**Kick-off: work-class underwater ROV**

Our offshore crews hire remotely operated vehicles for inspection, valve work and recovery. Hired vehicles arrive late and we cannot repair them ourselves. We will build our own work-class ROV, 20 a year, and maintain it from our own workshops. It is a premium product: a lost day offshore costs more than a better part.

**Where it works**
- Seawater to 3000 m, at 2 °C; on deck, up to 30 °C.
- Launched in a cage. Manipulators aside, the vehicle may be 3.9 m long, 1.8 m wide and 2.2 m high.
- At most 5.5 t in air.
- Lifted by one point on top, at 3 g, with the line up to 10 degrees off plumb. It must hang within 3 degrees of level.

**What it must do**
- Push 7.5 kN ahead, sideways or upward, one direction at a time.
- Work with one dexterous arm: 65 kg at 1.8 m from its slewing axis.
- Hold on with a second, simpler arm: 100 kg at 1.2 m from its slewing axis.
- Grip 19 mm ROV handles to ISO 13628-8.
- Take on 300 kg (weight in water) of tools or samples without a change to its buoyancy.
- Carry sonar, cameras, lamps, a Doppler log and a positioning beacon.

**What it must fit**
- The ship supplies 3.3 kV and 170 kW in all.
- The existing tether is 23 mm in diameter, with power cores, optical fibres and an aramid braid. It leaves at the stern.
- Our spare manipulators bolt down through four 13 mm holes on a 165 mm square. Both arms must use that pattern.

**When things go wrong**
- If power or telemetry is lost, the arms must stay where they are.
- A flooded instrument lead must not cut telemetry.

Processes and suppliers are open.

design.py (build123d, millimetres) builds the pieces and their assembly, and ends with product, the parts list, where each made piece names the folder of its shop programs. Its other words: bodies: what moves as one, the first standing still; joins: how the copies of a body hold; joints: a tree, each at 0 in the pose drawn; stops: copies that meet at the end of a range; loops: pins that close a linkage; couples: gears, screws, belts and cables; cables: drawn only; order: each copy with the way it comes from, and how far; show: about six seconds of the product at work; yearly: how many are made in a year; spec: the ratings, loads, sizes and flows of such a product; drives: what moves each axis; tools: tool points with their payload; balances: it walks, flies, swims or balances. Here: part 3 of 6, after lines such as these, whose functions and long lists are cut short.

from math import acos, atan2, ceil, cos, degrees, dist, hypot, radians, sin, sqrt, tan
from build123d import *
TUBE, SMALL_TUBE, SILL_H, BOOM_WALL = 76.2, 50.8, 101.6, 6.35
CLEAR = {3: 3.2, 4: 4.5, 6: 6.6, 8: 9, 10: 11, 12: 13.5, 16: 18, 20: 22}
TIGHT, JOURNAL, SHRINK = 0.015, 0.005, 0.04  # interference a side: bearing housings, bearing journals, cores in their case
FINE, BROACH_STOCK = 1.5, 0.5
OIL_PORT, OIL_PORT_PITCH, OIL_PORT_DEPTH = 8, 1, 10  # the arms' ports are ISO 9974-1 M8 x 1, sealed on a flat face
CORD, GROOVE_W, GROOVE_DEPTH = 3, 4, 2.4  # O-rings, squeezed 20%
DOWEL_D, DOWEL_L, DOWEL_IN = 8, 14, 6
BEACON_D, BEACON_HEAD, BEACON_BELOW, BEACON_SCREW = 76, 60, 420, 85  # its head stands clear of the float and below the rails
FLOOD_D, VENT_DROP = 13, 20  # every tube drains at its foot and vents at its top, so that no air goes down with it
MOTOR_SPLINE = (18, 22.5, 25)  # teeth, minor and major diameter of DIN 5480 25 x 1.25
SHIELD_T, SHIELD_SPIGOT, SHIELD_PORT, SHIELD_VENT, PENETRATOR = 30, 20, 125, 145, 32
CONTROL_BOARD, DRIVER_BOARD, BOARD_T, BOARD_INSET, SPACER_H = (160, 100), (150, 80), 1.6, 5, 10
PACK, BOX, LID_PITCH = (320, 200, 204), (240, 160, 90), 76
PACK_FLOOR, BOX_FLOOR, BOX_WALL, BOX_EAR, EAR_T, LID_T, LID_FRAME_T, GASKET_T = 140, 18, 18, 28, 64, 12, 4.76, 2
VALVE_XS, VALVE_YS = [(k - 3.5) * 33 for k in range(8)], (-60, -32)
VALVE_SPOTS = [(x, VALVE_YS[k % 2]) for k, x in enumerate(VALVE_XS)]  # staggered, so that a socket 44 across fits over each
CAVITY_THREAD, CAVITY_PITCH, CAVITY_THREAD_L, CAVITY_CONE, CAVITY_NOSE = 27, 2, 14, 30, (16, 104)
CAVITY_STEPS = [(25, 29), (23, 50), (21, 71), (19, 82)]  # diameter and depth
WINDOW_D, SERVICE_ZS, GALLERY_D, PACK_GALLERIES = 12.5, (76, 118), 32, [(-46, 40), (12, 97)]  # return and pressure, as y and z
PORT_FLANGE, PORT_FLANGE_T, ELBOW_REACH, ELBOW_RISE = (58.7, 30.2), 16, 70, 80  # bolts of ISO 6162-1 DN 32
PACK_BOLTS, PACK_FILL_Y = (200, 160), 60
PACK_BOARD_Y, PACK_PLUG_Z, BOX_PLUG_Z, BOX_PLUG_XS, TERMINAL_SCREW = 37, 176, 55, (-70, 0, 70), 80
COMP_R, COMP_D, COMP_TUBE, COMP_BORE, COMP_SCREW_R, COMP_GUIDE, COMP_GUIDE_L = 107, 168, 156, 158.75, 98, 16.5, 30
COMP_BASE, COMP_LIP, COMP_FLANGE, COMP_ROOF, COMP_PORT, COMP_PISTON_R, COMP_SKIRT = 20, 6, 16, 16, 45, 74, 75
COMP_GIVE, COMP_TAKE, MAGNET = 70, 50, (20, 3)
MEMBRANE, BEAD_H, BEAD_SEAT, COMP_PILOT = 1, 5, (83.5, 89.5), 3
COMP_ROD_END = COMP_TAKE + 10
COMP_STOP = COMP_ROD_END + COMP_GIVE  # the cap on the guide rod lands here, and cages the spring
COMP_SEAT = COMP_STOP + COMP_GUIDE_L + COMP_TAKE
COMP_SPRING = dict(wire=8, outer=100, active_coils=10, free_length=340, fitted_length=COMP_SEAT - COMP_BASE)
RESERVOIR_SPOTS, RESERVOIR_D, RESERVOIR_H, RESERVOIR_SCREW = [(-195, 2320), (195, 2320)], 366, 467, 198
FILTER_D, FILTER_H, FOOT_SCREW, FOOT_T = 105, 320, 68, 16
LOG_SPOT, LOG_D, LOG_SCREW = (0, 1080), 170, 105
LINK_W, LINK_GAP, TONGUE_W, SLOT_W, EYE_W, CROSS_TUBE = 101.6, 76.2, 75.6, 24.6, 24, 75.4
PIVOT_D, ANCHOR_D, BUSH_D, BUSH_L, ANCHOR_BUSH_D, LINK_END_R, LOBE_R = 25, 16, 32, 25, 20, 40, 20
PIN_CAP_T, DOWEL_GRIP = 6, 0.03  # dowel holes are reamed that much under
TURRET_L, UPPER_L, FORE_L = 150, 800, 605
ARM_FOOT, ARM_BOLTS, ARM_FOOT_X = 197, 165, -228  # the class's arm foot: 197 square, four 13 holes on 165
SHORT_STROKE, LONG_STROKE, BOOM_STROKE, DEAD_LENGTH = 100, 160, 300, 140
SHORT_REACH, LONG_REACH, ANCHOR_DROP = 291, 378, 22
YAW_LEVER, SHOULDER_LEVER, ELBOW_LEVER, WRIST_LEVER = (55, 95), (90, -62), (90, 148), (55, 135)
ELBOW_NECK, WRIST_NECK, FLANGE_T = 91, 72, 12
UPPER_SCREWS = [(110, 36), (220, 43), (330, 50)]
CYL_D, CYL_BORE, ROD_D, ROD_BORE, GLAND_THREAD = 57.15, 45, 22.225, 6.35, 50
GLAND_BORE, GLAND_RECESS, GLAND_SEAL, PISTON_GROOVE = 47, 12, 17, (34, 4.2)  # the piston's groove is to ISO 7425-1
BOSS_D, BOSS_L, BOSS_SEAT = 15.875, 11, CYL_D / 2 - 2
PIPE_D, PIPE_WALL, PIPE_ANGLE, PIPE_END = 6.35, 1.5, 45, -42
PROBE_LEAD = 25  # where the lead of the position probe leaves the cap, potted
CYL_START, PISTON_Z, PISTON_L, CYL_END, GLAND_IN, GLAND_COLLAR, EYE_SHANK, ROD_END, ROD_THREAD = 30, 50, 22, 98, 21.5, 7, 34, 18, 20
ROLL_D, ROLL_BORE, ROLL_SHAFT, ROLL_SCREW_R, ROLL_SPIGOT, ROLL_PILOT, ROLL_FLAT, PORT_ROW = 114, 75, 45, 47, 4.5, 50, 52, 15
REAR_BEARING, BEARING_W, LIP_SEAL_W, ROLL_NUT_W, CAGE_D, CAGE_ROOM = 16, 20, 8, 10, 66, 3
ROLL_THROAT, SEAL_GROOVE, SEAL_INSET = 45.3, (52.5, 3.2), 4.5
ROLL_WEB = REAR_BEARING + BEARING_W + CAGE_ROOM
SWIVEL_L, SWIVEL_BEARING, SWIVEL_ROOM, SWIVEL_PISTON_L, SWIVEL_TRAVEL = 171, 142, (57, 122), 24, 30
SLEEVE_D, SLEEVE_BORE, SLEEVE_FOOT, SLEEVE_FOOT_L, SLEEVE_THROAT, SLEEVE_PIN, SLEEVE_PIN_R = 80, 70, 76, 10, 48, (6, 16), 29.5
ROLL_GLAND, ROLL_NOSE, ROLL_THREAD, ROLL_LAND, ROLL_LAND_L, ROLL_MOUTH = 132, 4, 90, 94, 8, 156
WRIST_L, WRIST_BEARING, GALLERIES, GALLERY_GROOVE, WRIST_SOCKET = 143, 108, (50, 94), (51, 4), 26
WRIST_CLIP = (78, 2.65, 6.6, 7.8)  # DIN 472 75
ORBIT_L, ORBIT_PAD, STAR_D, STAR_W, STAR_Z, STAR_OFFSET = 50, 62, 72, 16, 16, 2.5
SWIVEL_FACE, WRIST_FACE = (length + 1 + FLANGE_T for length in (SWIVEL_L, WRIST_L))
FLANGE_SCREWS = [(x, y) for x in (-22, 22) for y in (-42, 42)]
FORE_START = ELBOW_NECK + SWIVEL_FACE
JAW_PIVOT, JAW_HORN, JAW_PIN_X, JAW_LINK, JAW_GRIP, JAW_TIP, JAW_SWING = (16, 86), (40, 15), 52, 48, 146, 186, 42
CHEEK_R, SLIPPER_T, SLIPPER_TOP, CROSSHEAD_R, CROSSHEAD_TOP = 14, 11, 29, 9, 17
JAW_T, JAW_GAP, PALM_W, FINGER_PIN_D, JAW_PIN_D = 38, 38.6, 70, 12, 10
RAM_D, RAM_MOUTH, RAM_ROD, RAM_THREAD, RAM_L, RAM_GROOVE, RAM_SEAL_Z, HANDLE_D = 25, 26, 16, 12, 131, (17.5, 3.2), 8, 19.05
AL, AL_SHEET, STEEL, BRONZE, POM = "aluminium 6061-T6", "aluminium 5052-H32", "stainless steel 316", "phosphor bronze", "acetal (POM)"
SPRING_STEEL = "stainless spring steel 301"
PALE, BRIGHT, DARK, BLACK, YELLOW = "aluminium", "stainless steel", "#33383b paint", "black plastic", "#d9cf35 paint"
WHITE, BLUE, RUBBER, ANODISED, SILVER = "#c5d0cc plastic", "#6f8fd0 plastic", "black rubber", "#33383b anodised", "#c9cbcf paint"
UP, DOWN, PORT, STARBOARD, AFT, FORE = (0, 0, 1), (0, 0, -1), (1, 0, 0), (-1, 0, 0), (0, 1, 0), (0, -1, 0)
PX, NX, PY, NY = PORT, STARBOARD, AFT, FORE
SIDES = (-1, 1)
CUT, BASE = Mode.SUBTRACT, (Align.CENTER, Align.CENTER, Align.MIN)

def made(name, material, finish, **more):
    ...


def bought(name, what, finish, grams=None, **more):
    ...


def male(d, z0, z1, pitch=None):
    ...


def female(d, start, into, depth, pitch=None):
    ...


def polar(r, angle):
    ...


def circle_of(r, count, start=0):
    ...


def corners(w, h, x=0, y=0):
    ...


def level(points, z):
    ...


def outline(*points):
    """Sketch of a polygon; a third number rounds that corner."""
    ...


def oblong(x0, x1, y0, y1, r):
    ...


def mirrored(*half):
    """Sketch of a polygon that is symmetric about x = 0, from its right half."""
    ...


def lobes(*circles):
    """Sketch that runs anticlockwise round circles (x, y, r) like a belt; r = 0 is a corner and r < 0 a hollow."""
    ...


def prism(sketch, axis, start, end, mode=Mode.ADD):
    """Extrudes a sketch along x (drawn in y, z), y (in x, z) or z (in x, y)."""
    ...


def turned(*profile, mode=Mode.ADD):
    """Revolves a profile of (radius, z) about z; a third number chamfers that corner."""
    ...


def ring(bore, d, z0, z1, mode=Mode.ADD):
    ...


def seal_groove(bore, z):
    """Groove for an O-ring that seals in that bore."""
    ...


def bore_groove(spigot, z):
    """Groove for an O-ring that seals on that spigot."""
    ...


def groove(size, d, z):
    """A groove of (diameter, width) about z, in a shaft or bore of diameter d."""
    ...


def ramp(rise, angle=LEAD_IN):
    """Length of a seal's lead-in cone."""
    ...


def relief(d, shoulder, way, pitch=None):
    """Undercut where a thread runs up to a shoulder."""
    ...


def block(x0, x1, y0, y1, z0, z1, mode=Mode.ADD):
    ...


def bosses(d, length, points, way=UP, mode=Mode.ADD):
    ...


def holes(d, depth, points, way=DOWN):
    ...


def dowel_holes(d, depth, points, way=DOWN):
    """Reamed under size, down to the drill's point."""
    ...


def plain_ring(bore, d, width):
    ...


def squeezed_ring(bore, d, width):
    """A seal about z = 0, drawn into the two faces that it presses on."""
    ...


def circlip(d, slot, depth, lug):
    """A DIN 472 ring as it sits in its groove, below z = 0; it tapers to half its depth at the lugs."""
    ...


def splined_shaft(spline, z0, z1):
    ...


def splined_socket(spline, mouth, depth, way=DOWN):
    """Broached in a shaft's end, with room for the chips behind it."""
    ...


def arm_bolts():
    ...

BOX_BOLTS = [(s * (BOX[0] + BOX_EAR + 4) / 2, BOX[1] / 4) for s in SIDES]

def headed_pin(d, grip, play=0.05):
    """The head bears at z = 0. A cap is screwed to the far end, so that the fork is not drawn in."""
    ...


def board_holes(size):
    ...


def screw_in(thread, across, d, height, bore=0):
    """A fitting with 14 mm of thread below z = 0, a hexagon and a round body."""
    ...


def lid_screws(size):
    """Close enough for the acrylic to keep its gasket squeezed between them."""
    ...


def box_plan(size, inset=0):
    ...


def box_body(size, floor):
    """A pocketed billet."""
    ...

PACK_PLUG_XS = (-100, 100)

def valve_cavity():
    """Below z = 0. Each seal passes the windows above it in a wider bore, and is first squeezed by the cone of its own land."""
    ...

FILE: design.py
@made("Valve block", AL, "#59625f anodised")
def make_valve_block():
    """Each cavity has a service port, a feed from the pressure gallery, a second service port, and its nose in the return gallery. 200 litres a minute run at 4.1 m/s."""
    length, width, _ = PACK
    cavity, (feed_y, feed_z) = valve_cavity(), PACK_GALLERIES[1]
    with BuildPart() as part:
        box_body(PACK, PACK_FLOOR)
        with Locations(level(VALVE_SPOTS, PACK_FLOOR)):
            add(cavity, mode=CUT)
        holes(GALLERY_D, length, [(length / 2, y, z) for y, z in PACK_GALLERIES], NX)
        for s in SIDES:
            holes(10, 25, [(s * length / 2, *bolt) for at in PACK_GALLERIES for bolt in corners(*PORT_FLANGE, *at)], (-s, 0, 0))
        for row in VALVE_YS:
            holes(WINDOW_D, width / 2 + row, [(x, -width / 2, z) for x, y in VALVE_SPOTS if y == row for z in SERVICE_ZS], PY)
        holes(WINDOW_D, width / 2 + feed_y, [(x, -width / 2, feed_z) for x in VALVE_XS], PY)
        holes(14, 14, [(x, -width / 2, feed_z) for x in VALVE_XS], PY)
        holes(16, 19, [(x, -width / 2, z) for x in VALVE_XS for z in SERVICE_ZS], PY)
        holes(20, BOX_WALL, [(x, width / 2, PACK_PLUG_Z) for x in PACK_PLUG_XS], NY)
        holes(12, length, [(length / 2, PACK_FILL_Y, PACK_PLUG_Z)], NX)
        holes(3, 10, [(x, y + PACK_BOARD_Y, PACK_FLOOR) for x, y in board_holes(DRIVER_BOARD)])
        holes(10, 26, level(corners(*PACK_BOLTS), 0), UP)
    return part.part


SIGNAL_PORTS = [(x, s, 20) for s in SIDES for x in BOX_PLUG_XS]  # place, face and thread
POWER_PORTS = [(x, s, PENETRATOR) for s in SIDES for x in BOX_PLUG_XS[::2]] + [(0, -1, 20)]


def ported_box(ports):
    """With a bolting ear at each end."""
    end, ear, y = BOX[0] / 2, BOX[0] / 2 + BOX_EAR, BOX_BOLTS[0][1]
    with BuildPart() as part:
        prism(mirrored((end, -5), (end, y - 14, 11), (ear, y - 14, 10), (ear, y + 14, 10), (end, y + 14, 11), (end, BOX[1] / 2 - 14)), "z", 0, EAR_T)
        box_body(BOX, BOX_FLOOR)
        holes(CLEAR[10], EAR_T, level(BOX_BOLTS, EAR_T))
        for x, s, d in ports:
            holes(d, BOX_WALL, [(x, s * BOX[1] / 2, BOX_PLUG_Z)], (0, -s, 0))
        holes(12, BOX_WALL, [(BOX[0] / 2, 0, BOX_PLUG_Z)], NX)
        holes(4, 12, [(s * TERMINAL_SCREW, 0, BOX_FLOOR) for s in SIDES])
    return part.part


@made("Junction box", AL, "#59625f anodised")
def make_junction_box():
    return ported_box(SIGNAL_PORTS)


@made("High-voltage box", AL, "#59625f anodised")
def make_high_voltage_box():
    return ported_box(POWER_PORTS)


def lid(size, thick, open_middle=False, hole=7.5):
    with BuildPart() as part:
        prism(box_plan(size), "z", 0, thick)
        if open_middle:
            prism(box_plan(size, BOX_WALL), "z", 0, thick, CUT)
        holes(hole, thick, level(lid_screws(size), thick))
    return part.part


@made("Valve pack frame", STEEL, BRIGHT)
def make_valve_pack_frame():
    """Spreads the screws' load over the acrylic."""
    return lid(PACK, LID_FRAME_T, open_middle=True, hole=CLEAR[6])


@made("Junction box frame", STEEL, BRIGHT)
def make_junction_box_frame():
    return lid(BOX, LID_FRAME_T, open_middle=True, hole=CLEAR[6])


@made("Valve pack lid", "acrylic", "clear")
def make_valve_pack_lid():
    return lid(PACK, LID_T)


@made("Valve pack gasket", "rubber NBR", RUBBER)
def make_valve_pack_gasket():
    return lid(PACK, GASKET_T, open_middle=True)


@made("Junction box lid", "acrylic", "clear")
def make_junction_box_lid():
    return lid(BOX, LID_T)


@made("Junction box gasket", "rubber NBR", RUBBER)
def make_junction_box_gasket():
    return lid(BOX, GASKET_T, open_middle=True)


VALVE_D, VALVE_H, VALVE_THREAD = 26, 50, [male(CAVITY_THREAD, 0, -11, CAVITY_PITCH)]
VALVE = "four-way proportional cartridge valve 24 V 3 W, 210 bar, {} litres a minute, with lock and relief valves"


def cartridge_valve():
    with BuildPart() as part:
        with BuildSketch():
            RegularPolygon(27 / 2, 6, major_radius=False)
        extrude(amount=12)
        turned((0, -11), (CAVITY_THREAD / 2, -11), (CAVITY_THREAD / 2, 0), (16, 0), (16, 2), (VALVE_D / 2, 2), (VALVE_D / 2, VALVE_H, 2), (0, VALVE_H))
        for d, depth in CAVITY_STEPS:
            bosses(d - 0.1, depth - 0.5, [(0, 0, 0)], DOWN)
        for (d, _), z in zip(CAVITY_STEPS, (SERVICE_ZS[1], PACK_GALLERIES[1][1], SERVICE_ZS[0])):
            groove((d - 5, WINDOW_D - 2), d, z - PACK_FLOOR)
    return part.part


@bought("Servo valve", VALVE.format(70), "steel", 450, threads=VALVE_THREAD)
def make_servo_valve():
    return cartridge_valve()


@bought("Arm valve", VALVE.format(10), "steel", 450, threads=VALVE_THREAD)
def make_arm_valve():
    return cartridge_valve()


@bought("Fine valve", VALVE.format(2), "steel", 450, threads=VALVE_THREAD)
def make_fine_valve():
    return cartridge_valve()


def port_flange():
    prism(oblong(-39.5, 39.5, -26, 26, 10), "z", 0, PORT_FLANGE_T)
    holes(CLEAR[10], PORT_FLANGE_T, level(corners(*PORT_FLANGE), 0), UP)


@bought("Flange elbow", "stainless 90 degree flange hose end ISO 6162-1 DN 32 with O-ring, 280 bar", BRIGHT, 800)
def make_flange_elbow():
    """Turns toward +y."""
    with BuildPart() as part:
        port_flange()
        with BuildLine(mode=Mode.PRIVATE) as path:
            FilletPolyline((0, 0, 0), (0, 0, ELBOW_REACH), (0, ELBOW_RISE, ELBOW_REACH), radius=50)
        for d, mode in ((38, Mode.ADD), (30, CUT)):
            with BuildSketch():
                Circle(d / 2)
            sweep(path=path.wire(), mode=mode)
    return part.part


@bought("Blind flange", "stainless blind flange ISO 6162-1 DN 32 with O-ring, 280 bar", BRIGHT, 470)
def make_blind_flange():
    with BuildPart() as part:
        port_flange()
    return part.part


@bought("Feed plug", "stainless socket screw plug M14 x 1.5 with sealant, 345 bar", BRIGHT, 12, threads=[male(14, 0, -11, FINE)])
def make_feed_plug():
    with BuildPart() as part:
        bosses(14, 11, [(0, 0, 0)], DOWN)
        socket(6, 0, 5)
    return part.part


@bought("Port plug", "stainless port plug M16 x 1.5, ISO 6149", BRIGHT, 48, threads=[male(16, 0, -14, FINE)])
def make_port_plug():
    return screw_in(16, 22, 16, 9)


@bought("Terminal strip", "barrier terminal strip, 12 ways, 3.6 kV 50 A in oil", "#d8d2c0 plastic", 250)
def make_terminal_strip():
    with BuildPart() as part:
        block(-TERMINAL_SCREW - 8, TERMINAL_SCREW + 8, -15, 15, 0, 4)
        block(-72, 72, -15, 15, 0, 45)
        holes(CLEAR[4], 4, [(s * TERMINAL_SCREW, 0, 4) for s in SIDES])
    return part.part


# ---------------------------------------------------------------- Compensators: 0.2 to 0.5 bar over the sea; each gives 1.3 litres and takes 0.9

COMP_SCREWS, CLAMP_SCREWS = circle_of(COMP_SCREW_R, 4, 45), circle_of(COMP_SCREW_R, 8, 22.5)
COMP_CROWN = COMP_SEAT + 38
COMP_RIM = COMP_CROWN + (COMP_GIVE - COMP_TAKE) / 2  # the diaphragm is clamped level with the middle of the stroke
COMP_FOLD = (COMP_CROWN + COMP_RIM - (COMP_GIVE + COMP_TAKE) / 2) / 2 - 8  # its fold is still 8 deep at either stop
BEAD_TOP = COMP_RIM + 0.8 * MEMBRANE
BEAD_FLOOR = BEAD_TOP - 0.8 * BEAD_H
COMP_JOINT = BEAD_FLOOR - COMP_PILOT
COMP_HEAD = COMP_CROWN + COMP_GIVE + 4 + COMP_ROOF


@made("Compensator base", POM, BLACK)
def make_compensator_base():
    seat, top = COMP_TUBE / 2 - 0.3, COMP_STOP + COMP_GUIDE_L
    with BuildPart() as part:
        turned((COMP_GUIDE / 2, COMP_STOP), (14, COMP_STOP), (14, 0), (COMP_R, 0, 1), (COMP_R, COMP_BASE - COMP_LIP), (seat, COMP_BASE - COMP_LIP), (seat, COMP_BASE, 1), (40, COMP_BASE), (40, top, 3), (COMP_GUIDE / 2, top))
        holes(CLEAR[8], COMP_BASE - COMP_LIP, level(COMP_SCREWS, 0), UP)
    return part.part


@made("Compensator shell", AL, ANODISED)
def make_compensator_shell():
    """Its flange is screwed to the cap's, metal on metal, so that neither cold nor depth changes the squeeze on the diaphragm's bead."""
    lip, pilot, foot, under, step = BEAD_SEAT[0], BEAD_SEAT[1] - 0.1, COMP_BASE - COMP_LIP, COMP_JOINT - COMP_FLANGE, COMP_RIM - COMP_SKIRT - 5
    outside = [(COMP_D / 2, foot), (COMP_D / 2, under), (COMP_R, under), (COMP_R, COMP_JOINT), (pilot, COMP_JOINT), (pilot, BEAD_FLOOR), (lip, BEAD_FLOOR), (lip, COMP_RIM, 0.5)]
    with BuildPart() as part:
        revolve(Plane.XZ * outline(*outside, (COMP_BORE / 2, COMP_RIM, 1.5), (COMP_BORE / 2, step), (COMP_TUBE / 2, step), (COMP_TUBE / 2, foot)), Axis.Z)
        holes(CLEAR[8], COMP_FLANGE, level(COMP_SCREWS, COMP_JOINT))
        holes(6, COMP_FLANGE, level(CLAMP_SCREWS, COMP_JOINT))
        holes(FLOOD_D, COMP_D, [(0, COMP_D / 2, z) for z in (COMP_BASE + FLOOD_D, step - FLOOD_D)], NY)  # the sea reaches the piston's back, and most of the air leaves
    return part.part


@made("Compensator cap", AL, ANODISED)
def make_compensator_cap():
    """Holds the oil; its three ports take the line, the level sensor and the relief valve."""
    bore, seat, ceiling, flange = COMP_BORE / 2, BEAD_SEAT[1], COMP_HEAD - COMP_ROOF, COMP_JOINT + COMP_FLANGE
    with BuildPart() as part:
        turned((0, ceiling), (bore, ceiling), (bore, BEAD_TOP, 1), (seat, BEAD_TOP), (seat, COMP_JOINT, 0.5), (COMP_R, COMP_JOINT), (COMP_R, flange, 1), (COMP_D / 2, flange), (COMP_D / 2, COMP_HEAD, 3), (0, COMP_HEAD))
        holes(CLEAR[8], COMP_FLANGE, level(COMP_SCREWS, flange))
        holes(CLEAR[6], COMP_FLANGE, level(CLAMP_SCREWS, flange))
        holes(12, COMP_ROOF, [(x, 0, COMP_HEAD) for x in (-COMP_PORT, 0, COMP_PORT)])
    return part.part


@bought("Relief valve", "stainless relief valve M12 x 1.5, opening at 1 bar, with bleed pin", BRIGHT, 55, threads=[male(12, 0, -14, FINE)])
def make_relief_valve():
    return screw_in(12, 17, 16, 28)


LEVEL_SENSOR_H = 22


@bought("Oil level sensor", "pressure-proof Hall sensor M12 x 1.5, 5 V, with O-ring and potted lead", BRIGHT, 40, threads=[male(12, 0, -14, FINE)])
def make_oil_level_sensor():
    """Reads the piston's magnet, and warns while a third of a litre is left."""
    return screw_in(12, 17, 12, LEVEL_SENSOR_H)


@made("Compensator piston", POM, "white plastic", threads=[female(12, (0, 0, COMP_SEAT), UP, 22)])
def make_compensator_piston():
    """A cup over the spring, whose skirt backs the diaphragm through the whole stroke."""
    r, hem, seat = COMP_PISTON_R, COMP_CROWN - COMP_SKIRT, COMP_SPRING["outer"] / 2 + 1.5
    with BuildPart() as part:
        revolve(Plane.XZ * outline((0, COMP_SEAT), (seat, COMP_SEAT), (seat, COMP_SEAT - 8), (r - 10, COMP_SEAT - 8), (r - 10, hem), (r, hem), (r, COMP_CROWN, 4), (0, COMP_CROWN)), Axis.Z)
        holes(12, 27, [(0, 0, COMP_SEAT)], UP)
        holes(MAGNET[0] - 0.08, MAGNET[1], [(0, 0, COMP_CROWN)])
    return part.part


@made("Compensator guide rod", STEEL, BRIGHT, threads=[male(12, COMP_SEAT, COMP_SEAT + 20)])
def make_compensator_guide_rod():
    with BuildPart() as part:
        turned((0, COMP_ROD_END), (15.875 / 2, COMP_ROD_END, 1), (15.875 / 2, COMP_SEAT), (6, COMP_SEAT), (6, COMP_SEAT + 20, 1.2), (0, COMP_SEAT + 20))
        relief(12, COMP_SEAT, 1)
        holes(8, 20, [(0, 0, COMP_ROD_END)], UP)
    return part.part


@made("Compensator spring", "stainless steel 304", BRIGHT)
def make_compensator_spring():
    return plain_ring(COMP_SPRING["outer"] - 2 * COMP_SPRING["wire"], COMP_SPRING["outer"], COMP_SPRING["fitted_length"])


@bought("Rolling diaphragm", "beaded rolling diaphragm 159 x 148 for 120 mm of stroke, fabric reinforced", RUBBER, 90, material="rubber NBR")
def make_rolling_diaphragm():
    r, wall, t, (inner, outer) = COMP_PISTON_R, COMP_BORE / 2, MEMBRANE, (BEAD_SEAT[0] + 1, BEAD_SEAT[1] - 1.2)
    turn, top = (wall - r) / 2 - 0.1, COMP_RIM + t
    wet = [(0, COMP_CROWN), (r, COMP_CROWN, 4), (r, COMP_FOLD - turn, turn), (wall, COMP_FOLD - turn, turn), (wall, COMP_RIM, 1.5)]
    bead = [(inner, COMP_RIM), (inner, top - BEAD_H), (outer, top - BEAD_H), (outer, top)]
    oily = [(wall - t, top, 1.5 + t), (wall - t, COMP_FOLD - turn + t, turn - t), (r + t, COMP_FOLD - turn + t, turn - t), (r + t, COMP_CROWN + t, 4 + t), (0, COMP_CROWN + t)]
    with BuildPart() as part:
        revolve(Plane.XZ * outline(*wet, *bead, *oily), Axis.Z)
    return part.part

def footed_can(d, height, screw, below=0, bolt=10):
    """A bought round unit on a two-bolt foot."""
    ears = [(0, s * screw) for s in SIDES]
    with BuildPart() as part:
        turned((0, -below), (d / 2, -below), (d / 2, height, d / 10), (0, height))
        prism(lobes(*[(x, y, 16) for x, y in ears]), "z", 0, FOOT_T)
        holes(CLEAR[bolt], FOOT_T, level(ears, FOOT_T))
    return part.part


@bought("Reservoir", "spring-loaded hydraulic reservoir 15.8 litres with level sensor, filled", DARK, 39000)
def make_reservoir():
    return footed_can(RESERVOIR_D, RESERVOIR_H, RESERVOIR_SCREW)


@bought("Oil filter", "stainless hydraulic filter 10 micron, 250 bar, 200 litres a minute", "#59625f paint", 12000)
def make_oil_filter():
    return footed_can(FILTER_D, FILTER_H, FOOT_SCREW)


@bought("Doppler log", "Doppler velocity log 600 kHz 24 V 10 W, 3000 m", BLUE, 12000)
def make_doppler_log():
    return footed_can(LOG_D, 150, LOG_SCREW, below=70)


@bought("Acoustic beacon", "self-contained acoustic positioning beacon, 3000 m", DARK, 4000)
def make_acoustic_beacon():
    return footed_can(BEACON_D, BEACON_HEAD, BEACON_SCREW, BEACON_BELOW, bolt=8)


# ---------------------------------------------------------------- Cylinders: 45 bore, 33 kN pushing and 25 pulling; z from the anchor pin toward the rod's eye


def cylinder_ports(stroke):
    """Ports as (z, angle); the boom's front port lies in the corner of its square tube."""
    return [(PISTON_Z - 4, 0), (PISTON_Z + PISTON_L + stroke + 2, PIPE_ANGLE * (stroke == BOOM_STROKE))]


def barrel(stroke):
    """The front port opens into the gland's wider bore, so that the piston's seal passes it untouched; a cone leads into each bore."""
    top, bore, seat, root = CYL_END + stroke, CYL_BORE / 2, GLAND_BORE / 2, (GLAND_THREAD - FINE) / 2
    recess, step = top - GLAND_RECESS, PISTON_Z + PISTON_L + stroke - 1
    mouth = [(GLAND_THREAD / 2, top), (GLAND_THREAD / 2, recess), (root, recess), (seat, recess - ramp(root - seat))]
    with BuildPart() as part:
        turned((bore, CYL_START), (CYL_D / 2, CYL_START), (CYL_D / 2, top), *mouth, (seat, step), (bore, step - ramp(seat - bore)))
        for z, angle in cylinder_ports(stroke):
            holes(16, CYL_D / 2 - BOSS_SEAT, [(*polar(CYL_D / 2, angle), z)], (*polar(-1, angle), 0))
            holes(4, 10, [(*polar(CYL_D / 2, angle), z)], (*polar(-1, angle), 0))
    return part.part


def barrel_thread(stroke):
    return [female(GLAND_THREAD, (0, 0, CYL_END + stroke), DOWN, 9.5, FINE)]


@made("Short cylinder barrel", STEEL, BRIGHT, threads=barrel_thread(SHORT_STROKE))
def make_short_cylinder_barrel():
    return barrel(SHORT_STROKE)


@made("Long cylinder barrel", STEEL, BRIGHT, threads=barrel_thread(LONG_STROKE))
def make_long_cylinder_barrel():
    return barrel(LONG_STROKE)


@made("Boom cylinder barrel", STEEL, BRIGHT, threads=barrel_thread(BOOM_STROKE))
def make_boom_cylinder_barrel():
    return barrel(BOOM_STROKE)


@made("Port boss", STEEL, BRIGHT)
def make_port_boss():
    return plain_ring(OIL_PORT, BOSS_D, BOSS_L)


PIPE_R, PIPE_SOCKET = (CYL_D + PIPE_D) / 2, 3.5
PIPE_L = cylinder_ports(BOOM_STROKE)[1][0] - PIPE_SOCKET - PIPE_END


@made("Feed elbow", STEEL, BRIGHT)
def make_feed_elbow():
    """Takes the feed pipe on its -x side."""
    r, pipe = BOSS_D / 2, PIPE_R - BOSS_SEAT
    with BuildPart() as part:
        turned((2, 0), (r, 0), (r, BOSS_L + 1, 3), (0, BOSS_L + 1), (0, pipe + 2.5), (2, pipe + 2.5))
        holes(6.4, r - PIPE_SOCKET, [(-r, 0, pipe)], PX)
        holes(3.5, r, [(-r, 0, pipe)], PX)
    return part.part


@made("Feed pipe", STEEL, BRIGHT)
def make_feed_pipe():
    """Lies on the barrel, and stands out of the boom's rear end for a 1/4 inch compression fitting."""
    return plain_ring(PIPE_D - 2 * PIPE_WALL, PIPE_D, PIPE_L)


@made("Cylinder cap", STEEL, BRIGHT)
def make_cylinder_cap():
    r = CYL_BORE / 2 - 0.1
    with BuildPart() as part:
        turned((0, -19), (20, -19, 5), (20, 20), (CYL_D / 2, 20, 1), (CYL_D / 2, CYL_START), (r, CYL_START), (r, PISTON_Z - 8, 1), (13, PISTON_Z - 8), (13, PISTON_Z), (0, PISTON_Z))
        for s in SIDES:
            block(-CYL_D, CYL_D, s * EYE_W / 2, s * CYL_D, -19, 19, CUT)
        holes(ANCHOR_BUSH_D, EYE_W, [(0, EYE_W / 2, 0)], NY)
        holes(6, PISTON_Z - PROBE_LEAD + 3, [(0, 0, PISTON_Z)])
        holes(4.5, CYL_D / 2, [(CYL_D / 2, 0, PROBE_LEAD)], NX)
    return part.part


@made("Cylinder gland", BRONZE, "bronze", threads=[male(GLAND_THREAD, 0, -9, FINE)])
def make_cylinder_gland():
    """Its collar seats on the barrel's end at z = 0; its nose stops the piston."""
    bore, r, nose = ROD_D / 2 + 0.04, GLAND_BORE / 2 - 0.05, PISTON_Z + PISTON_L - CYL_END
    with BuildPart() as part:
        turned((bore, nose, 0.5), (15, nose), (15, -GLAND_IN), (r, -GLAND_IN, 0.5), (r, -9), (GLAND_THREAD / 2, -9, 1), (GLAND_THREAD / 2, 0), (CYL_D / 2, 0), (CYL_D / 2, GLAND_COLLAR, 1), (bore, GLAND_COLLAR, 0.5))
        seal_groove(GLAND_BORE, -GLAND_SEAL)
        relief(GLAND_THREAD, 0, -1, FINE)
        bore_groove(ROD_D, 0)
        holes(5, 4, level(circle_of(21, 2), GLAND_COLLAR))  # for a pin spanner
    return part.part


@bought("Rod seal", "hydraulic rod seal for a 7/8 inch rod", RUBBER, material="rubber NBR")
def make_rod_seal():
    return plain_ring(ROD_D - 0.4, ROD_D + 2 * GROOVE_DEPTH + 0.4, GROOVE_W)


STATIC_SEAL = "polyurethane static seal for a {} mm bore, 500 bar without back-up rings"
PISTON_SEAL = "double-acting piston seal {} x {} x {}, ISO 7425-1, polyurethane ring on a rubber energiser, 400 bar"


def static_seal(bore):
    return squeezed_ring(bore - 2 * GROOVE_DEPTH, bore, 2.7)


@bought("Gland seal", STATIC_SEAL.format(GLAND_BORE), RUBBER, 1.5, material="TPU")
def make_gland_seal():
    return static_seal(GLAND_BORE)


@bought("Piston seal", PISTON_SEAL.format(CYL_BORE, *PISTON_GROOVE), RUBBER, 3, material="rubber NBR")
def make_piston_seal():
    return squeezed_ring(PISTON_GROOVE[0], CYL_BORE, PISTON_GROOVE[1] - 0.2)


@made("Cylinder piston", BRONZE, "bronze", threads=[female(ROD_END, (0, 0, 0), UP, PISTON_L, FINE)])
def make_cylinder_piston():
    r = CYL_BORE / 2 - 0.05
    with BuildPart() as part:
        turned((ROD_END / 2, 0), (r, 0, 1), (r, PISTON_L, 1), (ROD_END / 2, PISTON_L))
        groove(PISTON_GROOVE, CYL_BORE, PISTON_L / 2)
    return part.part


def rod_length(stroke):
    return DEAD_LENGTH + stroke - PISTON_Z - PISTON_L - EYE_SHANK


def rod_threads(stroke):
    return [male(ROD_END, z, z + s * ROD_THREAD, FINE) for s, z in zip(SIDES, (0, rod_length(stroke)))]


def piston_rod(stroke):
    """Ground hollow bar: the position probe runs inside it."""
    top, r, end = rod_length(stroke), ROD_END / 2, ROD_THREAD
    with BuildPart() as part:
        turned((ROD_BORE / 2, -end), (r, -end, 1), (r, 0), (ROD_D / 2, 0), (ROD_D / 2, top - ramp(1)), (ROD_D / 2 - 1, top), (r, top), (r, top + end, 1), (ROD_BORE / 2, top + end))
        relief(ROD_END, 0, -1, FINE)
        relief(ROD_END, top, 1, FINE)
        holes(6.8, 18, [(0, 0, top + end)])
        holes(8, 12, [(0, 0, top + end)])
    return part.part


@made("Short piston rod", STEEL, "chrome", threads=rod_threads(SHORT_STROKE))
def make_short_piston_rod():
    return piston_rod(SHORT_STROKE)


@made("Long piston rod", STEEL, "chrome", threads=rod_threads(LONG_STROKE))
def make_long_piston_rod():
    return piston_rod(LONG_STROKE)


@made("Boom piston rod", STEEL, "chrome", threads=rod_threads(BOOM_STROKE))
def make_boom_piston_rod():
    return piston_rod(BOOM_STROKE)


@bought("Rod plug", "stainless socket screw plug M8 x 10 with sealant, 345 bar", BRIGHT, 3, threads=[male(8, 0, -10)])
def make_rod_plug():
    with BuildPart() as part:
        bosses(8, 10, [(0, 0, 0)], DOWN)
        socket(4, 0, 4)
    return part.part


@made("Rod eye", BRONZE, "bronze", threads=[female(ROD_END, (0, 0, -EYE_SHANK), UP, ROD_THREAD + 1, FINE)])
def make_rod_eye():
    with BuildPart() as part:
        prism(lobes((0, 0, 17), (-14, -EYE_SHANK, 0), (14, -EYE_SHANK, 0)), "y", -EYE_W / 2, EYE_W / 2)
        holes(ANCHOR_D + 0.03, EYE_W, [(0, EYE_W / 2, 0)], NY)
        holes(ROD_END, ROD_THREAD + 3.5, [(0, 0, -EYE_SHANK)], UP)
    return part.part


def probe(stroke):
    with BuildPart() as part:
        turned((0, -9), (3, -9), (3, 0), (5, 0), (5, 1.5), (2.5, 1.5), (2.5, stroke + 15, 1), (0, stroke + 15))
    return part.part


@bought("Short position probe", "in-cylinder linear potentiometer 100 mm", BRIGHT, 18, threads=[male(6, 0, -9)])
def make_short_position_probe():
    return probe(SHORT_STROKE)


@bought("Long position probe", "in-cylinder linear potentiometer 160 mm", BRIGHT, 27, threads=[male(6, 0, -9)])
def make_long_position_probe():
    return probe(LONG_STROKE)


@bought("Boom position probe", "in-cylinder linear potentiometer 300 mm", BRIGHT, 48, threads=[male(6, 0, -9)])
def make_boom_position_probe():
    return probe(BOOM_STROKE)


# ---------------------------------------------------------------- Arm links


@made("Pivot pin", STEEL, BRIGHT)
def make_pivot_pin():
    return headed_pin(PIVOT_D, LINK_W)


@made("Anchor pin", STEEL, BRIGHT)
def make_anchor_pin():
    return headed_pin(ANCHOR_D, LINK_W)


def bush(bore, d, length):
    r = d / 2 + 0.02
    with BuildPart() as part:
        turned((bore / 2, -length, 0.5), (r, -length, 1), (r, 0, 0.3), (bore / 2, 0, 0.5))
    return part.part


@made("Pivot bush", BRONZE, "bronze")
def make_pivot_bush():
    return bush(PIVOT_D, BUSH_D, BUSH_L)


@made("Anchor bush", BRONZE, "bronze")
def make_anchor_bush():
    return bush(ANCHOR_D, ANCHOR_BUSH_D, EYE_W)


@made("Arm base half", AL, ANODISED)
def make_arm_base_half():
    """Two of these, face to face about z = 0, enclose the yaw cylinder."""
    half, back, front = ARM_FOOT / 2, ARM_FOOT_X - ARM_FOOT / 2, ARM_FOOT_X + ARM_FOOT / 2
    with BuildPart() as part:
        prism(lobes((0, 0, 45), (front, half - 12, 12), (back + 12, half - 12, 12), (back + 12, 12 - half, 12), (front, 12 - half, 12)), "z", -LINK_W / 2, 0)
        block(front, half, -half, half, -LINK_GAP / 2, 0, CUT)
        block(back, front, 30 - half, half - 30, -LINK_GAP / 2, 0, CUT)
        bosses(32, (LINK_GAP - SLOT_W) / 2, [(-SHORT_REACH, 0, -LINK_GAP / 2)])
        holes(PIVOT_D, LINK_W, [(0, 0, 0)])
        holes(ANCHOR_D, LINK_W, [(-SHORT_REACH, 0, 0)])
        holes(13, LINK_W, level(arm_bolts(), 0))
    return part.part


def fork_slot(x0, x1):
    return lobes((x0, 0, SLOT_W / 2), (x1, 0, SLOT_W / 2))


@made("Turret", AL, ANODISED)
def make_turret():
    """Forked one way for the yaw cylinder, and the other way for the shoulder cylinder."""
    half, yaw, (lx, lz) = TONGUE_W / 2, polar(*YAW_LEVER), polar(*SHOULDER_LEVER)
    with BuildPart() as part:
        prism(lobes((-half, -half, 0), (TURRET_L - 25, -half - 30, -30), (TURRET_L + lx, lz, LOBE_R), (TURRET_L, 0, half), (-half, half, 0)), "y", -half, 2 * half)
        prism(lobes((0, 0, half), (2 * TURRET_L, -half, 0), (2 * TURRET_L, half, 0), (45, half + 20, -20), (*yaw, LOBE_R)), "z", -TURRET_L, TURRET_L, Mode.INTERSECT)
        prism(fork_slot(-TURRET_L, 14), "y", -TURRET_L, TURRET_L, CUT)
        prism(fork_slot(TURRET_L - 14, 2 * TURRET_L), "z", -TURRET_L, TURRET_L, CUT)
        holes(BUSH_D, TONGUE_W, [(0, 0, half)])
        holes(ANCHOR_D - DOWEL_GRIP, TONGUE_W, [(*yaw, half)])
        holes(BUSH_D, TONGUE_W, [(TURRET_L, half, 0)], NY)
        holes(ANCHOR_D - DOWEL_GRIP, TONGUE_W, [(TURRET_L + lx, half, lz)], NY)
    return part.part


UPPER_ANCHORS = [(LONG_REACH, -ANCHOR_DROP), (UPPER_L - LONG_REACH, ANCHOR_DROP)]
UPPER_SCREW_SPOTS = UPPER_SCREWS + [(UPPER_L - x, -z) for x, z in UPPER_SCREWS]
SHELL_ROUND = 6


def upper_arm_shell(side):
    """Half of the hollow upper arm. Its spine closes it above the shoulder cylinder and below the elbow cylinder."""
    out, inner, mid = side * LINK_W / 2, side * LINK_GAP / 2, UPPER_L / 2
    spine = [(100, 90), (95, 24, 12), (mid - 30, 40, 12), (mid - 20, 90)]
    with BuildPart() as part:
        prism(lobes((0, 0, LINK_END_R), (mid, 235, 300), (UPPER_L, 0, LINK_END_R), (mid, -235, 300)), "y", 0, out)
        fillet(part.faces().sort_by(Axis.Y)[-1 if side > 0 else 0].edges(), SHELL_ROUND)
        prism(outline((-60, 90), *spine, (UPPER_L + 60, 90), (UPPER_L + 60, -90), *[(UPPER_L - x, -z, *r) for x, z, *r in spine], (-60, -90)), "y", 0, inner, CUT)
        bosses(32, (LINK_GAP - SLOT_W) / 2, [(x, inner, z) for x, z in UPPER_ANCHORS], (0, -side, 0))
        for a, b in ((85, mid - 85), (UPPER_L - 85, mid + 85)):  # lightening panels
            prism(lobes((a, 0, 16), (b, 0, 28)), "y", out, out - side * 4, CUT)
        holes(PIVOT_D, LINK_W, [(x, out, 0) for x in (0, UPPER_L)], (0, -side, 0))
        holes(ANCHOR_D, LINK_W, [(x, out, z) for x, z in UPPER_ANCHORS], (0, -side, 0))
        if side > 0:
            holes(8, 22, [(x, 0, z) for x, z in UPPER_SCREW_SPOTS], PY)
        else:
            holes(CLEAR[8], LINK_W, [(x, out, z) for x, z in UPPER_SCREW_SPOTS], PY)
            holes(14, LINK_W / 2 - 30, [(x, out, z) for x, z in UPPER_SCREW_SPOTS], PY)
    return part.part


@made("Upper arm left shell", AL, "#6a7275 anodised")
def make_upper_arm_left_shell():
    return upper_arm_shell(1)


@made("Upper arm right shell", AL, "#6a7275 anodised")
def make_upper_arm_right_shell():
    return upper_arm_shell(-1)


ROLL_SCREWS, ROLL_DOWELS = circle_of(ROLL_SCREW_R, 4), circle_of(ROLL_SCREW_R, 2, 45)


def roll_flange(face):
    """The flange at x = face that carries a swivel or wrist, with its pilot; two dowels take the torque."""
    bosses(ROLL_D, FLANGE_T, [(face, 0, 0)], NX)
    bosses(ROLL_BORE - 0.1, ROLL_SPIGOT, [(face, 0, 0)], PX)
    holes(CLEAR[8], FLANGE_T, [(face, y, z) for y, z in ROLL_SCREWS], NX)
    dowel_holes(DOWEL_D, DOWEL_IN, [(face, y, z) for y, z in ROLL_DOWELS], NX)


def yoke(neck, lever):
    half, root = TONGUE_W / 2, neck - FLANGE_T
    x, z = polar(*lever)
    with BuildPart() as part:
        prism(lobes((0, 0, 34), (root, -34, 0), (root, 34, 0), (15, 74, -40), (x, z, LOBE_R)), "y", -half, half)
        prism(fork_slot(-TURRET_L, 14), "z", -TURRET_L, TURRET_L, CUT)
        roll_flange(neck)
        holes(BUSH_D, TONGUE_W, [(0, half, 0)], NY)
        holes(ANCHOR_D - DOWEL_GRIP, TONGUE_W, [(x, half, z)], NY)
    return part.part


@made("Elbow yoke", AL, PALE)
def make_elbow_yoke():
    return yoke(ELBOW_NECK, ELBOW_LEVER)


@made("Wrist yoke", AL, PALE)
def make_wrist_yoke():
    return yoke(WRIST_NECK, WRIST_LEVER)


@made("Forearm", AL, PALE)
def make_forearm():
    """A channel round the wrist cylinder; x is measured from the elbow."""
    half, root, anchor = LINK_W / 2, FORE_START + FLANGE_T, FORE_L - SHORT_REACH
    with BuildPart() as part:
        prism(lobes((FORE_START, -54, 0), (FORE_L, 0, LINK_END_R - 4), (FORE_START, 54, 0)), "y", -half, half)
        prism(oblong(root, FORE_L + 60, -LINK_GAP / 2, LINK_GAP / 2, 9.6), "z", -30, 60, CUT)
        prism(oblong(root, FORE_L + 60, -LINK_GAP / 2, LINK_GAP / 2, 9.6), "z", -60, -35, CUT)
        prism(oblong(FORE_L - 85, FORE_L + 60, -LINK_GAP / 2, LINK_GAP / 2, 12), "z", -60, 60, CUT)
        for s in SIDES:
            prism(lobes((anchor + 60, 0, 28), (FORE_L - 65, 0, 20)), "y", s * half, s * (half - 4), CUT)
        holes(ROLL_PILOT + 0.1, 3.5, [(FORE_START, 0, 0)], PX)
        holes(20, FLANGE_T, [(FORE_START, 0, 0)], PX)
        holes(CLEAR[8], FLANGE_T, [(FORE_START, y, z) for y, z in FLANGE_SCREWS], PX)
        holes(PIVOT_D, LINK_W, [(FORE_L, half, 0)], NY)
        holes(ANCHOR_D, LINK_W, [(anchor, half, 0)], NY)
    return part.part


@made("Anchor boss", STEEL, BRIGHT)
def make_anchor_boss():
    """Widens a cylinder's cap to its fork, so that the pin is sheared and not bent."""
    return plain_ring(ANCHOR_BUSH_D, 34, (CROSS_TUBE - EYE_W) / 2)


@made("Boom spacer", POM, BLACK)
def make_boom_spacer():
    return plain_ring(ANCHOR_D + 0.5, 25.4, BOOM_WALL)


# ---------------------------------------------------------------- Swivel and wrists: z along the axis from the housing's rear face

# Ports on the housings' flats and on the wrist motor's pad
SWIVEL_PORTS = [(ROLL_FLAT, 0, SWIVEL_ROOM[0] - 4), (ROLL_FLAT, 0, SWIVEL_ROOM[1] - 5)]
JAW_PORTS = [(ROLL_FLAT, 0, z) for z in GALLERIES]
*MOTOR_PORTS, MOTOR_DRAIN = [(ORBIT_PAD, s * PORT_ROW, z) for z in (34, 16) for s in SIDES]  # two hoses and the sensor's lead
# Compensated oil enters the swivel's rear bearing beside the sensor's potted lead, and a short tube leads it on to the front one.
CASE_PORT, FILL_PORT, LINK_PORT = ((ROLL_FLAT, y, ROLL_WEB - CAGE_ROOM / 2) for y in (0, PORT_ROW, -PORT_ROW))
FRONT_PORT = (ROLL_FLAT, -PORT_ROW, ROLL_GLAND + 1.5)
ROLL_LAND_Z = ROLL_MOUTH - ROLL_LAND_L
ROLL_THREADS = [female(ROLL_THREAD, (0, 0, ROLL_LAND_Z), DOWN, ROLL_LAND_Z - ROLL_GLAND - 2.5, FINE)]
SLEEVE_PINS = level(circle_of(SLEEVE_PIN_R, 6, 30), SWIVEL_ROOM[0])
REAR_SEAL, FOOT_SEAL, NOSE_SEAL = (z + SEAL_INSET for z in (ROLL_WEB, *SWIVEL_ROOM))
WRIST_SEALS = (REAR_SEAL, sum(GALLERIES) / 2, WRIST_BEARING - CAGE_ROOM - SEAL_INSET)
WRIST_CLIP_Z = WRIST_BEARING + BEARING_W + 0.5 + LIP_SEAL_W


def roll_housing(front, flat_end, ports):
    """The rear cup and the rear seal lie in its web; front is the profile from the far end's rim to that web's throat."""
    r, cup, cage, seat = ROLL_D / 2, ROLL_BORE / 2 - TIGHT, CAGE_D / 2, ROLL_WEB - CAGE_ROOM
    turned((cup, 0, 4), (r, 0, 1), *front, (ROLL_THROAT / 2, ROLL_WEB), (cage, ROLL_WEB), (cage, seat), (cup, seat))
    groove(SEAL_GROOVE, ROLL_THROAT, REAR_SEAL)
    block(ROLL_FLAT, r, -r, r, 27, flat_end, CUT)
    holes(OIL_PORT, OIL_PORT_DEPTH, ports, NX)
    holes(8, 23, level(ROLL_SCREWS, 0), UP)


def dowel_sockets():
    holes(DOWEL_D + 0.1, DOWEL_L - DOWEL_IN + 1, level(ROLL_DOWELS, 0), UP)


@made("Swivel housing", AL, PALE, threads=ROLL_THREADS)
def make_swivel_housing():
    """The sleeve slides in, onto six pins. One port feeds through the web and the other a ring round the sleeve's nose, so that neither needs clocking."""
    (floor, _), bore, foot, throat = SWIVEL_ROOM, SLEEVE_D / 2, SLEEVE_FOOT / 2, SLEEVE_THROAT / 2
    mouth = [(ROLL_D / 2, ROLL_MOUTH, 0.5), (ROLL_LAND / 2, ROLL_MOUTH, 1), (ROLL_LAND / 2, ROLL_LAND_Z), (ROLL_THREAD / 2, ROLL_LAND_Z), (ROLL_THREAD / 2, ROLL_GLAND)]
    seats = [(bore + 1, ROLL_GLAND), (bore, ROLL_GLAND - ramp(1)), (bore, floor + 8 + ramp(bore - foot)), (foot, floor + 8), (foot, floor)]
    with BuildPart() as part:
        roll_housing([*mouth, *seats, (throat, floor), (throat, floor - 8), (ROLL_THROAT / 2, floor - 8)], 144, [*SWIVEL_PORTS, CASE_PORT, FILL_PORT, LINK_PORT, FRONT_PORT])
        holes(2.5, ROLL_FLAT - 27, [CASE_PORT, FILL_PORT, LINK_PORT], NX)
        holes(4, ROLL_FLAT, SWIVEL_PORTS[:1], NX)
        holes(OIL_PORT, ROLL_FLAT, SWIVEL_PORTS[1:], NX)
        dowel_holes(SLEEVE_PIN[0], SLEEVE_PIN[1] / 2, SLEEVE_PINS)
        dowel_sockets()
    return part.part


@made("Wrist housing", AL, PALE)
def make_wrist_housing():
    """Each jaw port feeds a gallery between two seals, from which a cross hole leads into the turning spindle. A drilling drains the front bearing to the motor's case."""
    cup, cage, room = ROLL_BORE / 2 - TIGHT, CAGE_D / 2, WRIST_BEARING - CAGE_ROOM
    with BuildPart() as part:
        roll_housing([(ROLL_D / 2, WRIST_L, 4), (cup, WRIST_L, 1), (cup, WRIST_BEARING), (cage, WRIST_BEARING), (cage, room), (ROLL_THROAT / 2, room, 0.5)], 116, JAW_PORTS)
        for size, zs in ((SEAL_GROOVE, WRIST_SEALS[1:]), (GALLERY_GROOVE, GALLERIES)):
            for z in zs:
                groove(size, ROLL_THROAT, z)
        groove(WRIST_CLIP, ROLL_BORE, WRIST_CLIP_Z + WRIST_CLIP[1] / 2)
        holes(3.5, ROLL_FLAT, JAW_PORTS, NX)
        holes(4.5, room - ROLL_WEB, [(2.5 - cage, 0, room)])
    return part.part


@made("Bearing gland", AL, PALE, threads=[male(ROLL_THREAD, ROLL_GLAND + ROLL_NOSE, ROLL_LAND_Z, FINE)])
def make_bearing_gland():
    """Its nose keeps the swivel's sleeve on its pins and closes the bore against 71 kN; its shoulder seats the front cup, which a cross hole oils."""
    r, cup, cage, throat, plug = ROLL_D / 2, ROLL_BORE / 2 - TIGHT, CAGE_D / 2, ROLL_THROAT / 2, SLEEVE_D / 2 - 0.05
    thread, land, start, step = ROLL_THREAD / 2, ROLL_LAND / 2 - 0.03, ROLL_GLAND + ROLL_NOSE, ROLL_LAND_Z + 0.3
    outside = [(throat, SWIVEL_ROOM[1]), (plug, SWIVEL_ROOM[1], 0.5), (plug, start), (thread, start, 1), (thread, step), (land, step, 0.5), (land, ROLL_MOUTH), (r, ROLL_MOUTH, 0.5), (r, SWIVEL_L, 4)]
    with BuildPart() as part:
        turned(*outside, (cup, SWIVEL_L, 1), (cup, SWIVEL_BEARING), (cage, SWIVEL_BEARING), (cage, ROLL_GLAND), (throat, ROLL_GLAND, 0.5))
        relief(ROLL_THREAD, step, -1, FINE)
        seal_groove(ROLL_LAND, ROLL_MOUTH - ROLL_LAND_L / 2)
        seal_groove(SLEEVE_D, NOSE_SEAL)
        groove(SEAL_GROOVE, ROLL_THROAT, NOSE_SEAL)
        holes(3, plug, [(plug, 0, ROLL_GLAND + ROLL_NOSE / 2)], NX)
        for s in SIDES:  # for a pin spanner
            holes(6, 8, [(0, s * r, ROLL_MOUTH + 6)], (0, -s, 0))
    return part.part


TAPER_BEARING = "tapered roller bearing 32009, 45 x 75 x 20"
HELIX_SET = "helical spline lead screw set for a hydraulic rotary actuator, 180 degrees, 340 N m, with potentiometer"
GEROTOR = "bearingless orbital hydraulic motor 100 cc, 290 N m, stainless, with valve plate, cardan link, W25 spline, case drain and 5 V magnetic angle sensor"


@bought("Roll bearing inner", TAPER_BEARING, "steel", 200)
def make_roll_bearing_inner():
    with BuildPart() as part:
        turned((ROLL_SHAFT / 2, 0), (28, 0), (33, BEARING_W), (ROLL_SHAFT / 2, BEARING_W))
    return part.part


@bought("Roll bearing outer", TAPER_BEARING, "steel", 140)
def make_roll_bearing_outer():
    with BuildPart() as part:
        turned((28.05, 0), (ROLL_BORE / 2, 0), (ROLL_BORE / 2, BEARING_W), (33.05, BEARING_W))
    return part.part


@bought("Rotary seal", "rotary rod seal 45 x 52.5 x 3.2, PTFE ring on a rubber energiser, 300 bar", RUBBER, 3, material="rubber NBR")
def make_rotary_seal():
    return squeezed_ring(ROLL_SHAFT, *SEAL_GROOVE)


@bought("Sleeve seal", STATIC_SEAL.format(SLEEVE_FOOT), RUBBER, 2, material="TPU")
def make_sleeve_seal():
    return static_seal(SLEEVE_FOOT)


@bought("Nose seal", STATIC_SEAL.format(SLEEVE_D), RUBBER, 2, material="TPU")
def make_nose_seal():
    return static_seal(SLEEVE_D)


@bought("Bearing seal", "rotary shaft lip seal 60 x 75 x 8", RUBBER, 18, material="rubber NBR")
def make_bearing_seal():
    """Keeps the sea from the front bearing, which runs in compensated oil."""
    return plain_ring(59.2, ROLL_BORE + 0.3, LIP_SEAL_W)


@bought("Wrist circlip", "stainless internal circlip DIN 472 75 x 2.5", BRIGHT, 20, material=SPRING_STEEL, flexible=True)
def make_wrist_circlip():
    return circlip(*WRIST_CLIP)


@bought("Bearing lock nut", "self-locking bearing nut KM9, M45 x 1.5", "steel", 120, threads=[female(ROLL_SHAFT, (0, 0, 0), UP, ROLL_NUT_W, FINE)])
def make_bearing_lock_nut():
    with BuildPart() as part:
        ring(ROLL_SHAFT, 65, 0, ROLL_NUT_W)
        with PolarLocations(32.5, 4):
            Box(5, 6, 30, mode=CUT)
    return part.part


NUT_THREAD = (REAR_BEARING - ROLL_NUT_W, REAR_BEARING + 2)


def roll_shaft(bearing, face):
    r, (tail, run_out), shoulder, flange = ROLL_SHAFT / 2, NUT_THREAD, bearing + BEARING_W, face - FLANGE_T
    turned((0, tail), (r, tail, 1), (r, run_out), (r + JOURNAL, run_out + 1), (r + JOURNAL, shoulder), (29, shoulder), (30, shoulder + ramp(1)), (30, flange), (ROLL_D / 2, flange, 1), (ROLL_D / 2, face, 1), (ROLL_PILOT / 2, face), (ROLL_PILOT / 2, face + 3, 0.5), (0, face + 3))
    holes(8, FLANGE_T, level(FLANGE_SCREWS, face))


@bought("Swivel screw shaft", HELIX_SET, BRIGHT, 2200, threads=[male(ROLL_SHAFT, *NUT_THREAD, FINE), *[female(8, p, DOWN, FLANGE_T) for p in level(FLANGE_SCREWS, SWIVEL_FACE)]])
def make_swivel_screw_shaft():
    with BuildPart() as part:
        roll_shaft(SWIVEL_BEARING, SWIVEL_FACE)
        holes(20, SWIVEL_L, [(0, 0, SWIVEL_FACE + 3)])
    return part.part


@bought("Swivel spline sleeve", HELIX_SET, "steel", 640)
def make_swivel_spline_sleeve():
    """340 N m shear its six pins by 68 MPa. The seal on its foot parts the two chambers, and the notches in its nose let the oil in."""
    (floor, top), r, foot = SWIVEL_ROOM, SLEEVE_D / 2 - 0.05, SLEEVE_FOOT / 2 - 0.05
    bore = [(SLEEVE_BORE / 2, top, 0.5), (SLEEVE_BORE / 2, floor + SLEEVE_FOOT_L), (SLEEVE_THROAT / 2, floor + SLEEVE_FOOT_L), (SLEEVE_THROAT / 2, floor)]
    with BuildPart() as part:
        turned((foot, floor, 0.5), (foot, floor + 14), (r, floor + 14, 1), (r, top - 10), (foot, top - 10), (foot, top), *bore)
        seal_groove(SLEEVE_FOOT, FOOT_SEAL)
        block(-r, r, -5, 5, top - 2, top, CUT)
        holes(SLEEVE_PIN[0] + 0.2, SLEEVE_PIN[1] / 2 + 0.5, SLEEVE_PINS, UP)
    return part.part


@bought("Swivel screw piston", HELIX_SET, "bronze", 430)
def make_swivel_screw_piston():
    return plain_ring(ROLL_SHAFT + 0.1, SLEEVE_BORE - 0.1, SWIVEL_PISTON_L)


@bought("Wrist motor stator", GEROTOR, BRIGHT, 3100)
def make_wrist_motor_stator():
    """Bolted between the flange and the wrist's housing; z = 0 on the flange."""
    r, orbit, low, high, pilot = ROLL_D / 2, STAR_D / 2 + STAR_OFFSET + 0.05, STAR_Z - 0.05, STAR_Z + STAR_W + 0.05, ROLL_BORE / 2
    back = [(0, ROLL_SPIGOT + 0.5), (pilot, ROLL_SPIGOT + 0.5), (pilot, 0, 1), (r, 0, 1), (r, ORBIT_L, 1)]
    with BuildPart() as part:
        turned(*back, (pilot - 0.05, ORBIT_L), (pilot - 0.05, ORBIT_L + ROLL_SPIGOT, 0.5), (16, ORBIT_L + ROLL_SPIGOT), (16, high), (orbit, high), (orbit, low), (0, low))
        prism(oblong(-24, 24, 6, ORBIT_L - 6, 6), "x", ROLL_SCREW_R, ORBIT_PAD)
        holes(OIL_PORT, OIL_PORT_DEPTH, [*MOTOR_PORTS, MOTOR_DRAIN], NX)
        holes(CLEAR[8], ORBIT_L, level(ROLL_SCREWS, 0), UP)
        dowel_sockets()
    return part.part


@bought("Wrist motor rotor", GEROTOR, "steel", 680)
def make_wrist_motor_rotor():
    """The star's six lobes orbit six times a turn and sweep 100 cc; the link passes its turning to the spindle."""
    start, tail = Vector(STAR_OFFSET, 0, STAR_Z + STAR_W / 2), ORBIT_L + NUT_THREAD[0]
    link = Vector(0, 0, tail + 1) - start
    with BuildPart() as part:
        bosses(STAR_D, STAR_W, [(STAR_OFFSET, 0, STAR_Z)])
        bosses(21, link.length, [start], link)
        splined_shaft(MOTOR_SPLINE, tail, tail + WRIST_SOCKET - 1)
    return part.part


def jaw_horn(angle):
    """Where a finger's link pin lies over the palm, with the finger opened by angle."""
    x, z = polar(hypot(*JAW_HORN), degrees(atan2(JAW_HORN[1], JAW_HORN[0])) - angle)
    return JAW_PIVOT[0] + x, JAW_PIVOT[1] + z


def crosshead_z(angle):
    x, z = jaw_horn(angle)
    return z - sqrt(JAW_LINK**2 - (x - JAW_PIN_X) ** 2)


@made("Wrist spindle", STEEL, BRIGHT, threads=[male(ROLL_SHAFT, *NUT_THREAD, FINE)])
def make_wrist_spindle():
    """Its bore is the jaw cylinder: oil from the rear gallery shuts the jaw, and from the front one, which enters the wider mouth, opens it."""
    top, floor, step = WRIST_FACE + 3, WRIST_FACE + crosshead_z(JAW_SWING) - RAM_L, GALLERIES[1] - 2
    with BuildPart() as part:
        roll_shaft(WRIST_BEARING, WRIST_FACE)
        mouth = [(RAM_MOUTH / 2, step), (RAM_MOUTH / 2, top - ramp(0.5)), (RAM_MOUTH / 2 + 0.5, top)]
        turned((0, floor), (RAM_D / 2, floor), (RAM_D / 2, step - ramp((RAM_MOUTH - RAM_D) / 2)), *mouth, (0, top), mode=CUT)
        holes(3, ROLL_SHAFT / 2, [(-ROLL_SHAFT / 2 - 1, 0, z) for z in GALLERIES], PX)
        splined_socket(MOTOR_SPLINE, NUT_THREAD[0], WRIST_SOCKET, UP)
    return part.part


RAM_TIP, RAM_KEY = CROSSHEAD_TOP - 2, 6


@made("Jaw ram", BRONZE, "bronze", threads=[male(RAM_THREAD, -CROSSHEAD_R, RAM_TIP)])
def make_jaw_ram():
    """z = 0 at the crosshead's pins. A key in its tip screws it into the crosshead."""
    r, nose, head = RAM_D / 2 - 0.04, 3 - RAM_L, 14 - RAM_L
    with BuildPart() as part:
        turned((0, -RAM_L), (10, -RAM_L), (10, nose), (r, nose, 0.5), (r, head, 0.5), (RAM_ROD / 2, head), (RAM_ROD / 2, -CROSSHEAD_R - ramp(0.5)), (RAM_ROD / 2 - 0.5, -CROSSHEAD_R), (RAM_THREAD / 2, -CROSSHEAD_R), (RAM_THREAD / 2, RAM_TIP, 1), (0, RAM_TIP))
        groove(RAM_GROOVE, RAM_D, RAM_SEAL_Z - RAM_L)
        relief(RAM_THREAD, -CROSSHEAD_R, 1)
        holes(RAM_KEY - BROACH_STOCK, RAM_KEY + 3, [(0, 0, RAM_TIP)])
        socket(RAM_KEY, RAM_TIP, RAM_KEY)
    return part.part


@bought("Ram piston seal", PISTON_SEAL.format(RAM_D, *RAM_GROOVE), RUBBER, 1, material="rubber NBR")
def make_ram_piston_seal():
    return squeezed_ring(RAM_GROOVE[0], RAM_D, RAM_GROOVE[1] - 0.2)


@bought("Ram seal", "hydraulic rod seal 16 x 26 x 7", RUBBER, 4, material="rubber NBR")
def make_ram_seal():
    return plain_ring(RAM_ROD - 0.9, RAM_MOUTH + 0.9, 7)


@made("Palm", AL, PALE)
def make_palm():
    """The straight edges of its cheeks guide the crosshead."""
    x, z = JAW_PIVOT
    with BuildPart() as part:
        bosses(ROLL_D, FLANGE_T, [(0, 0, 0)])
        for s in SIDES:
            prism(lobes((-x - CHEEK_R, FLANGE_T, 0), (x + CHEEK_R, FLANGE_T, 0), (x, z, CHEEK_R), (-x, z, CHEEK_R)), "y", s * JAW_GAP / 2, s * PALM_W / 2)
        holes(ROLL_PILOT + 0.1, 3.5, [(0, 0, 0)], UP)
        holes(RAM_ROD + 0.5, FLANGE_T, [(0, 0, FLANGE_T)])
        holes(CLEAR[8], FLANGE_T, level(FLANGE_SCREWS, FLANGE_T))
        holes(FINGER_PIN_D - DOWEL_GRIP, PALM_W, [(s * x, PALM_W / 2, z) for s in SIDES], NY)
    return part.part


@made("Crosshead", BRONZE, "bronze", threads=[female(RAM_THREAD, (0, 0, -CROSSHEAD_R), UP, CROSSHEAD_R + CROSSHEAD_TOP)])
def make_crosshead():
    """Four slippers run on the palm's cheeks. They take the 90 N m of a load on one finger, so that the ram is only pushed and pulled."""
    way, shoulder = JAW_PIVOT[0] + CHEEK_R + 0.03, JAW_PIN_X - 4
    with BuildPart() as part:
        prism(lobes((-JAW_PIN_X, 0, CROSSHEAD_R), (JAW_PIN_X, 0, CROSSHEAD_R), (shoulder, CROSSHEAD_TOP, 0), (-shoulder, CROSSHEAD_TOP, 0)), "y", -JAW_T / 2, JAW_T / 2)
        for s, t in corners(2, 2):
            for y, top in ((0, CROSSHEAD_TOP), (JAW_T / 2 + 1, SLIPPER_TOP)):
                block(s * way, s * (way + SLIPPER_T), t * y, t * (PALM_W / 2 - 1), -CROSSHEAD_R, top)
        holes(JAW_PIN_D + 0.03, JAW_T, [(s * JAW_PIN_X, JAW_T / 2, 0) for s in SIDES], NY)
        holes(RAM_THREAD, CROSSHEAD_R + CROSSHEAD_TOP, [(0, 0, CROSSHEAD_TOP)])
    return part.part
